**Background**

Wheel-hub builders and repair shops for cars and light vans need a single-row tapered roller bearing in the common 30206 size. It works in pairs, one bearing facing the other. Fitters press the outer ring into the hub first and add the rest later by hand, often in poor light. Taxi and delivery fleets want hubs that stay closed for most of the vehicle's life.

**Goals**

- Rated life (ISO 281) of 400 million revolutions at 5 kN radial load with 3 kN thrust.
- No harmful dents from a 25 kN radial kerb strike.
- Tolerates 2 arc minutes of tilt between the rings as the shaft bends.
- With the outer ring off, everything else stays together in any position.
- Factory cost of at most 8 US dollars a set, at 500,000 sets a year.

**Constraints**

- Shaft: 30 mm k6, with a 36 mm shoulder and R1 fillet. Housing: 62 mm bore, with an R1 fillet at its shoulder.
- Bore, outside diameter and overall width to ISO 492, normal class: 30 mm 0/-0.012, 62 mm 0/-0.016, 17.25 mm +0.2/0.
- Rings must interchange with other makers' 30206 rings (ISO 355): inner ring 16 mm wide, outer ring 14 mm wide, outer raceway 49.99 mm at its small end and 14°02'10" to the axis.
- A grease baffle lies against the outer ring's back face. Nothing that turns may project past that face.
- Runs at -40 to 120 °C in hub grease. The hub supplies grease, seals and the adjusting nut.
- The maker is a bearing works with forging, moulding, presswork, wire forming, turning, broaching, heat treatment of all usual kinds, grinding and finishing. It has regular suppliers of steel, brass, polymers, seals and lubricants.

---

**What the hub asks of the rollers**

With 5 kN radial and 3 kN thrust, the equivalent load is 0.4 × 5 + 1.6 × 3 = 6.8 kN. A life of 400 million revolutions then needs a dynamic rating of 6.8 × 400^0.3 = 41 kN.

The thrust keeps all 17 rollers loaded, and the most loaded one takes about 3,000 / (17 × sin 14°) + 2 × 5,000 / (17 × cos 14°) = 1,340 N. In a kerb strike about half the rollers carry, and it takes 4.08 × 25,000 / (17 × cos 14°) = 6.2 kN.

The standard fixes the envelope and the outer raceway. I am free to choose the rollers, the inner raceway and its ribs, and whatever holds the set together.

**One apex, and how much taper**

The roller sides and both raceways must meet at one point on the axis, or the rollers scrub. The outer raceway puts that apex 117.23 mm above the cone's back face. The roller's half-angle then sets its diameter and the cone's wall together.

- At 1.5°, there is room for 23 rollers of about 5.8 mm mean diameter. The rating drops to about 39 kN and the life to 340 million revolutions, which is too short.
- At 2.5°, the rollers are larger, but the cone's wall at the foot of the small rib is only 1.3 mm.
- At 2°, the large end is 8.15 mm and the wall there is 3.2 mm, measured at the bottom of the relief groove.

I take 2°. The roller axis lies at 12.04° and the cone raceway at 10.04°.

**Seventeen rollers and a cage**

A full set without a cage would hold 18 rollers and gain about 4% in rating, but the rollers would fall out once the cup is off. With a cage, 18 rollers leave bars only 1.0 mm wide at their narrowest, less than the 1.2 mm sheet they are punched from. Seventeen leave 1.5 mm there before the edges are bevelled.

The rollers are 11.4 mm long, with 10.1 mm of that between their corners. The ISO 281 rating is 1.1 × 88.5 × (10.1 × cos 14°)^(7/9) × 17^(3/4) × 7.75^(29/27) = 43.4 kN.

**Keeping load off the roller ends**

A straight roller on a tilted raceway loads its corner. Two minutes of tilt over half a roller's length is about 3 µm, so each side is crowned by an arc that drops 9 µm at each end. The load gathers toward the middle in return: evenly spread, the contact stress on the cone is about 1,220 MPa, and crowned I estimate 1,600 MPa.

**The thrust rib**

The cup's raceway is steeper than the cone's, so each roller is pushed toward its large end with 2 × 1,340 × sin 2° = 94 N. A rib on the cone takes this push in sliding contact.

The roller's large end is a sphere of 110 mm radius, a little less than its distance from the apex. It touches the 10.7° rib face in a small area, with an oil wedge round it. The contact lies 21.8 mm from the axis, between the undercut, which ends at 21.2 mm, and the edge chamfer, which starts at 22.8 mm.

The undercut has a 0.5 mm radius and goes 0.15 mm into the rib face, so that the finishing wheel can run out. The rib is still 2.2 mm thick there.

**Trapping the set with the cup off**

The small rib is 38.2 mm across, and the circle inside the rollers' small ends is 36.9 mm. A roller must therefore lift 0.65 mm before it can pass. The cage bars lie outside the roller centres and let it lift only about 0.3 mm.

Each pocket is 94% of the roller's width. Square edges would cut into the rollers by more than 0.1 mm, so each bar is bevelled at 20°, leaving 0.12 mm of play.

I considered two other cages. Machined brass costs too much at this volume. Moulded polyamide would run at the edge of its continuous temperature at 120 °C. Pressed DC01 steel, 1.2 mm thick, is cheap, and it is soft enough to be closed over the rollers.

The cage's small end turns inward as a flange, which stiffens the ring and leaves a 1.7 mm gap round the cone for grease. The shell runs 1.6 mm clear of the cup.

**Rings that fit other makers' parts**

The cup is the standard section: 62 mm outside, 14 mm wide, with no ribs. Its back edge has a 1.5 mm radius, and so has the cone's bore, so that both still clear the R1 fillets after grinding.

The rings and rollers are 100Cr6, through-hardened to 61 HRC. A kerb strike brings about 2,600 MPa of evenly spread line contact, which a soft raceway would not survive. Case-carburised steel would take shock better, but its long furnace time works against the cost aim. The parts are tempered above the 120 °C running temperature.

**Making half a million sets**

- **Rings:** turned from tube in two chuckings, hardened, then ground and honed. Tube needs no forging dies and leaves no core to remove. The cup's wall is only 2.6 mm just inside its mouth, so it needs soft jaws. The cone's undercut is ground after hardening.
- **Rollers:** 8.5 million a year justify cropping and cold heading from wire. The corners are rounded, 0.7 and 0.6 mm, because sharp ones do not fill. The sides and large ends are ground and honed.
- **Cage:** blanked, drawn to a spread dish, pierced, shaved and tumbled. The bars are bevelled afterwards.

Nothing is bought finished, and there are no fasteners.

**Order of assembly**

1. Stand the spread cage on its small end and lay a roller in each pocket from inside.
2. Push the cone in from the large side. The rollers give 0.7 mm outward at their small ends while the small rib passes.
3. Close the cage in a die, and check that the set turns freely.
4. Seat it in the cup, gauge the overall width and the flange's depth inside the back face, oil and pack.

**Check against the brief**

- **Life:** met by calculation. (43.4 / 6.8)^(10/3) gives 480 million revolutions.
- **Kerb strike:** met by calculation. The ISO 76 static rating is 44 × 0.838 × 17 × 10.1 × 7.75 × cos 14° = 47.6 kN, 1.9 times the strike.
- **Tilt:** to be tested. I estimate 1,100 MPa at the roller's end, less than in the middle.
- **Staying together:** met. With the cage centred, each roller can lift about 0.3 mm and needs 0.65 mm. A cage pushed to one side gives a roller there more lift, but takes it from those opposite, so the set still cannot slide off.
- **Shaft, housing and 30206 interchange:** met, except for the overall width. The ring sizes that the brief fixes are the standard's, with the ISO 492 limits on bore and outside. The overall width is drawn at 17.25 mm, its lower limit, and +0.2/0 isn't shown yet: the raceways and rollers need limits that together keep within it.
- **Nothing past the back face:** met. The cage sits 0.5 mm inside, and 0.34 mm at the end of its float. At 0.2 mm, the float would leave only 0.04 mm, and closing the sheet may vary by more than that. The gauge in step 4 stops any cage that closes too long.
- **Temperature:** to be tested, for ring growth at 120 °C and turning torque in hub grease at -40 °C. The tempering temperature must be set first.
- **Cost:** not costed. Tube, headed rollers, through-hardening and the pressed cage serve it, but material and every operation must be priced against the 8 dollars before release.

Two details work against the cost. Shaving the pockets and bevelling the bars add steps to every cage. Grinding the undercut adds a step to every cone. The second gives a clean run-out at the rib, but both stay open until the set is priced.

The bearing also parts under reverse thrust, so it depends on its opposing partner and on the nut setting.

design.py (build123d, millimetres) builds the pieces and their assembly, and ends with product, the parts list, where each made piece names the folder of its shop programs. Its other words: bodies: what moves as one, the first standing still; joints: a tree, each at 0 in the pose drawn; after: joints that move first; loose: taken away before the rest moves; couples: gears, screws, belts and cables; order: each copy with the way it comes from, and how far; show: about six seconds of the product at work; set: formed after fitting; planet: wheels on a carrier; part_of: the larger machine; yearly: how many are made in a year; spec: the ratings, loads, sizes and flows of such a product; turn: leaves its place by turning; aside: pushed off its place meanwhile; tolerances: datums, sizes and fits that matter, by piece.

FILE: design.py
from math import cos, radians, sin, sqrt, tan

from build123d import *


BORE, OUTSIDE, WIDTH = 30, 62, 17.25  # for a 30 k6 shaft and a 62 housing bore
BORE_UNDER, OUTSIDE_UNDER, WIDTH_OVER = 0.012, 0.016, 0.2  # their one-sided limits: ISO 492, normal class
EDGE = 0.3  # chamfers

CUP_WIDTH, CUP_THROAT, CUP_ANGLE = 14, 49.99, 14 + 2 / 60 + 10 / 3600
CUP_RADIUS = 1.5  # clears the housing's R1 fillet once face and outside are ground

# Rollers
COUNT, ROLLER_LENGTH, LARGE_CORNER, SMALL_CORNER, TAPER = 17, 11.4, 0.7, 0.6, 2
CROWN = 0.009  # drop of the side at each end, which keeps the load off the corners
END_SPHERE = 110  # radius of the large end, 94% of its distance from the apex

# Cone
CONE_WIDTH = 16
SMALL_RIB_D = 38.2
SMALL_RIB_WIDTH = 2  # leaves the rollers 0.3 of end play
THRUST_RIB_D, THRUST_RIB_WIDTH, THRUST_RIB_ANGLE, THRUST_RIB_EDGE = 46, 2.3, 10.7, 0.2
BORE_RADIUS = 1.5  # clears the spindle's R1 fillet, and leaves a face for its 36 shoulder
RELIEF = 0.5  # radius of the groove at the foot of each rib, where the wheels run out and oil collects
RELIEF_DEPTH, UNDERCUT = 0.2, 0.15  # into the raceway at the small rib, and into the thrust rib's face
RUN_OUT = 0.6  # from the thrust rib to the raceway's end, which lies under the rollers' corners

# Cage
SHEET, CAGE_ANGLE, CURL, FLANGE_BORE, RING_WIDTH = 1.2, 13.15, 2.3, 41.6, 1.6
CAGE_TOP = WIDTH - 0.5  # mounted, it stays inside the cup's back face, with room for its float and for closing
POCKET_RATIO = 0.94  # width over the roller's diameter: the bars keep the rollers in
POCKET_FLOAT, POCKET_CORNER, PITCH = 0.15, 0.4, 360 / COUNT
GUIDE_ANGLE, GUIDE_PLAY = 20, 0.12  # bevel under each edge of a bar
ROLLER_GIVE = 0.7  # outward, in the spread cage, while the small rib passes

LEAN, LEAN_AT, FIRST_ROLLER = 24, 39.2, -2
LIFT = 25

# The rollers' sides and both raceways meet at one apex on the axis
ROLLER_ANGLE, CONE_ANGLE = CUP_ANGLE - TAPER, CUP_ANGLE - 2 * TAPER
APEX = WIDTH + CUP_THROAT / 2 / tan(radians(CUP_ANGLE))  # above the cone's back face
RACEWAY_LENGTH = (APEX - THRUST_RIB_WIDTH) / cos(radians(CONE_ANGLE))  # from the apex to the thrust rib
LARGE_END, ROLLER_D = RACEWAY_LENGTH * cos(radians(TAPER)), 2 * RACEWAY_LENGTH * sin(radians(TAPER))
END_BULGE = END_SPHERE - sqrt(END_SPHERE**2 - (ROLLER_D / 2) ** 2)
CUP_MOUTH = CUP_THROAT + 2 * CUP_WIDTH * tan(radians(CUP_ANGLE))


def ray(angle, length, across=0):
    """(r, z) at a length from the apex, along a line at an angle to the axis, and outward across that line."""
    a = radians(angle)
    return Vector(length * sin(a) + across * cos(a), APEX - length * cos(a) + across * sin(a))


def slope(angle, z, across=0):
    """(r, z) at a height on that line, or on its parallel."""
    a = radians(angle)
    return Vector((APEX - z) * tan(a) + across / cos(a), z)


def thrust_rib(r, ahead=0):
    """(r, z) on the rib face, which is tangent to the rollers' end spheres, or ahead of it."""
    a = radians(THRUST_RIB_ANGLE)
    touch = ray(ROLLER_ANGLE, LARGE_END + END_BULGE - END_SPHERE) + Vector(sin(a), -cos(a)) * END_SPHERE
    return Vector(r, touch.Y + (r - touch.X) * tan(a) + ahead / cos(a))


def roller_radius(z):
    return ROLLER_D / 2 - z * tan(radians(TAPER)) - CROWN * (2 * z / ROLLER_LENGTH - 1) ** 2


def roller_at(z):
    """A roller's distance from the bearing's axis, and its radius, at a height."""
    centre = slope(ROLLER_ANGLE, z).X
    return centre, centre / sin(radians(ROLLER_ANGLE)) * tan(radians(TAPER))


def corners(sketch, *points):
    return [sketch.vertices().sort_by_distance(Vector(point))[0] for point in points]


RIB_TOP = thrust_rib(THRUST_RIB_D / 2)
RACEWAY_END = ray(CONE_ANGLE, RACEWAY_LENGTH - RUN_OUT)
THRUST_GROOVE = thrust_rib(RACEWAY_END.X + RELIEF, RELIEF - UNDERCUT)
SMALL_FOOT = slope(CONE_ANGLE, CONE_WIDTH - SMALL_RIB_WIDTH)
SMALL_GROOVE = slope(CONE_ANGLE, SMALL_FOOT.Y - RELIEF, RELIEF - RELIEF_DEPTH)
CUP_SEAT, CONE_SEAT = [OUTSIDE / 2, 0, CUP_WIDTH / 2], [BORE / 2, 0, CONE_WIDTH / 2]
CAGE_END = LARGE_END + POCKET_FLOAT + RING_WIDTH
POCKET_ENDS = (ray(CAGE_ANGLE, LARGE_END + END_BULGE + POCKET_FLOAT, -SHEET).Y, ray(CAGE_ANGLE, LARGE_END - ROLLER_LENGTH - POCKET_FLOAT).Y)
SPOTS = [Rot(0, 0, k * PITCH) * Pos(0, 0, APEX) * Rot(0, -ROLLER_ANGLE, 0) * Pos(0, 0, -LARGE_END) for k in range(COUNT)]


def make_cup():
    with BuildPart() as cup:
        with BuildSketch(Plane.XZ) as section:
            back_edge = (OUTSIDE / 2, 0)
            edges = [(OUTSIDE / 2, CUP_WIDTH), (CUP_MOUTH / 2, CUP_WIDTH), (CUP_THROAT / 2, 0)]
            Polygon(back_edge, *edges, align=None)
            fillet(corners(section, back_edge), CUP_RADIUS)
            chamfer(corners(section, *edges), EDGE)
        revolve(axis=Axis.Z)
    return cup.part


def make_cone():
    with BuildPart() as cone:
        with BuildSketch(Plane.XZ) as section:
            back = [(BORE / 2, 0), (THRUST_RIB_D / 2, 0)]
            front = [(SMALL_RIB_D / 2, CONE_WIDTH), (BORE / 2, CONE_WIDTH)]
            raceway = [(RACEWAY_END.X, THRUST_GROOVE.Y), RACEWAY_END, slope(CONE_ANGLE, SMALL_GROOVE.Y)]
            small_rib = [(SMALL_GROOVE.X, SMALL_FOOT.Y), (SMALL_RIB_D / 2, SMALL_FOOT.Y)]
            Polygon(*back, RIB_TOP, thrust_rib(THRUST_GROOVE.X), *raceway, *small_rib, *front, align=None)
            fillet(corners(section, back[0]), BORE_RADIUS)
            chamfer(corners(section, back[1], *front), EDGE)
            chamfer(corners(section, RIB_TOP), THRUST_RIB_EDGE)
            with Locations(THRUST_GROOVE, SMALL_GROOVE):
                Circle(RELIEF, mode=Mode.SUBTRACT)
        revolve(axis=Axis.Z)
    return cone.part


def make_roller():
    with BuildPart() as roller:
        with BuildSketch(Plane.XZ) as section:
            pole = (0, -END_BULGE)
            large, middle, small = [(roller_radius(z), z) for z in (0, ROLLER_LENGTH / 2, ROLLER_LENGTH)]
            with BuildLine():
                TangentArc(pole, large, tangent=(1, 0))
                ThreePointArc(large, middle, small)
                Polyline(small, (0, ROLLER_LENGTH), pole)
            make_face()
            fillet(corners(section, large), LARGE_CORNER)
            fillet(corners(section, small), SMALL_CORNER)
        revolve(axis=Axis.Z)
    return roller.part


def make_cage():
    with BuildPart() as pocket:
        with BuildSketch(Plane.YZ) as window:
            side = [(POCKET_RATIO * roller_at(z)[1], z) for z in POCKET_ENDS]
            Polygon(*side, *[(-y, z) for y, z in side[::-1]], align=None)
            fillet(window.vertices(), POCKET_CORNER)
        extrude(amount=OUTSIDE / 2)
        for z in (POCKET_ENDS[0] + POCKET_FLOAT / 2, POCKET_ENDS[1] - POCKET_FLOAT / 2):
            with BuildSketch(Plane.XY.offset(z)):  # the two bevels
                centre, radius = roller_at(z)
                reach, a = radius + GUIDE_PLAY, radians(GUIDE_ANGLE)
                Polygon((centre, reach / cos(a)), (centre, -reach / cos(a)), (centre + reach / sin(a), 0), align=None)
        loft()
    with BuildPart() as cage:
        with BuildSketch(Plane.XZ) as section:
            outer = [ray(CAGE_ANGLE, CAGE_END), slope(CAGE_ANGLE, CAGE_TOP), (FLANGE_BORE / 2, CAGE_TOP)]
            inner = [(FLANGE_BORE / 2, CAGE_TOP - SHEET), slope(CAGE_ANGLE, CAGE_TOP - SHEET, -SHEET), ray(CAGE_ANGLE, CAGE_END, -SHEET)]
            Polygon(*outer, *inner, align=None)
            fillet(corners(section, outer[1]), CURL)
            fillet(corners(section, inner[1]), CURL - SHEET)
        revolve(axis=Axis.Z)
        with PolarLocations(0, COUNT):
            add(pocket.part, mode=Mode.SUBTRACT)
    return cage.part


CENTRE = Vector(LEAN_AT, 0, (THRUST_RIB_D / 2 - EDGE) * sin(radians(LEAN)))
LEANING = Pos(CENTRE) * Rot(0, LEAN, 0) * Rot(0, 0, FIRST_ROLLER)
AXIS = Plane(LEANING).z_dir
ROLLERS = {f"Roller-{k + 1}": Plane(LEANING * spot) for k, spot in enumerate(SPOTS)}
SPIN = sin(radians(CONE_ANGLE)) / sin(radians(TAPER))  # turns of a roller while the cage goes once round the cone

SEAT, TURN_OVER = Vector(0, 0, WIDTH), -180 - LEAN
PIVOT = (CENTRE + SEAT + Vector(0, 1, 0).cross(SEAT - CENTRE) / tan(radians(TURN_OVER / 2))) / 2

if __name__ == "__main__":
    roller = make_roller()
    assembly = Compound(children=[
        Location() * make_cup(),  # Cup-1
        LEANING * make_cone(),  # Cone-1
        LEANING * make_cage(),  # Cage-1
        *[LEANING * spot * roller for spot in SPOTS],  # Roller
    ])

product = {
    "name": "Tapered roller bearing",
    "yearly": 500000,
    "part_of": "wheel hub",
    "pieces": {
        "Cup": {"folder": "cup", "material": "bearing steel 100Cr6", "finish": "ground steel"},
        "Cone": {"folder": "cone", "material": "bearing steel 100Cr6", "finish": "ground steel"},
        "Roller": {"folder": "roller", "material": "bearing steel 100Cr6", "finish": "ground steel"},
        "Cage": {"folder": "cage", "material": "steel DC01", "finish": "steel", "set": True},
    },
    "tolerances": {
        "Cup": {"datums": [[(OUTSIDE + CUP_THROAT) / 4, 0, 0], CUP_SEAT], "features": [{"at": CUP_SEAT, "size": [-OUTSIDE_UNDER, 0]}]},
        "Cone": {"datums": [[(BORE + THRUST_RIB_D) / 4, 0, 0], CONE_SEAT], "features": [{"at": CONE_SEAT, "size": [-BORE_UNDER, 0]}]},
    },
    "bodies": {"cup": ["Cup-1"], "cone": ["Cone-1"], "cage": ["Cage-1"], **{name.lower(): [name] for name in ROLLERS}},
    "joints": [
        {"name": "fit", "type": "turn-slide", "on": "cup", "moves": "cone", "at": PIVOT, "axis": [0, 0, 1], "about": [0, 1, 0],
         "range": {"slide": [0, LIFT], "turn": [TURN_OVER, 0]}, "after": {"fit.slide": LIFT}, "loose": True},
        # There are no pins: the cage rides on the rollers, and each roller lies between raceway, ribs and bars
        {"name": "orbit", "type": "hinge", "on": "cone", "moves": "cage", "at": CENTRE, "axis": AXIS},
        *[{"name": f"{name} spin", "type": "hinge", "on": "cage", "moves": name.lower(), "at": place.origin, "axis": place.z_dir} for name, place in ROLLERS.items()],
    ],
    # In use the hub turns the cup, which drives all rollers; they roll on the cone and take the cage round at 0.58 of its speed.
    "couples": [
        {"follows": "orbit", "drive": "Roller-1 spin", "ratio": 1 / SPIN, "between": ["Roller-1", "Cone-1"], "friction": True, "planet": True},
        *[{"follows": f"{name} spin", "drive": "Roller-1 spin", "ratio": 1, "between": [name, "Cone-1"], "friction": True, "planet": True} for name in list(ROLLERS)[1:]],
    ],
    "order": [
        {"put": ["Cup-1"]},
        {"group": "cone assembly", "steps": [  # the cage stays spread until the small rib has passed the rollers
            {"put": ["Cage-1"]},
            *[{"put": [name], "path": [-place.x_dir * 10, -AXIS * 30]} for name, place in ROLLERS.items()],
            # The rollers tip outward at their small ends
            {"put": ["Cone-1"], "from": -AXIS, "travel": 25, "aside": {name: place.y_dir.cross(AXIS) * ROLLER_GIVE for name, place in ROLLERS.items()}},
        ]},
        {"put": ["@cone assembly"], "from": [0, 0, 1], "travel": LIFT},
    ],
    # Mounted, it is rated 43 kN dynamic (ISO 281) and 47 kN static (ISO 76), shared among the rollers.
    "spec": {"grams": 230, "loads": [
        {"on": "Cone-1", "newtons": 5000, "way": Plane(LEANING).x_dir, "at": (LEANING * Pos(BORE / 2, 0, CONE_WIDTH / 2)).position},
        {"on": "Cone-1", "newtons": 3000, "way": AXIS, "at": (LEANING * Pos(0, BORE / 2 + BORE_RADIUS, 0)).position},
        {"on": "Cup-1", "newtons": 3000, "way": [0, 0, -1]},
    ]},
    "show": [
        {"move": {"fit.slide": LIFT}, "seconds": 0.6},
        {"move": {"fit.turn": TURN_OVER}, "seconds": 1.2},
        {"move": {"fit.slide": 0}, "seconds": 0.7},
        {"move": {"Roller-1 spin": 360 * SPIN}, "seconds": 3.5, "steady": True},
    ],
}
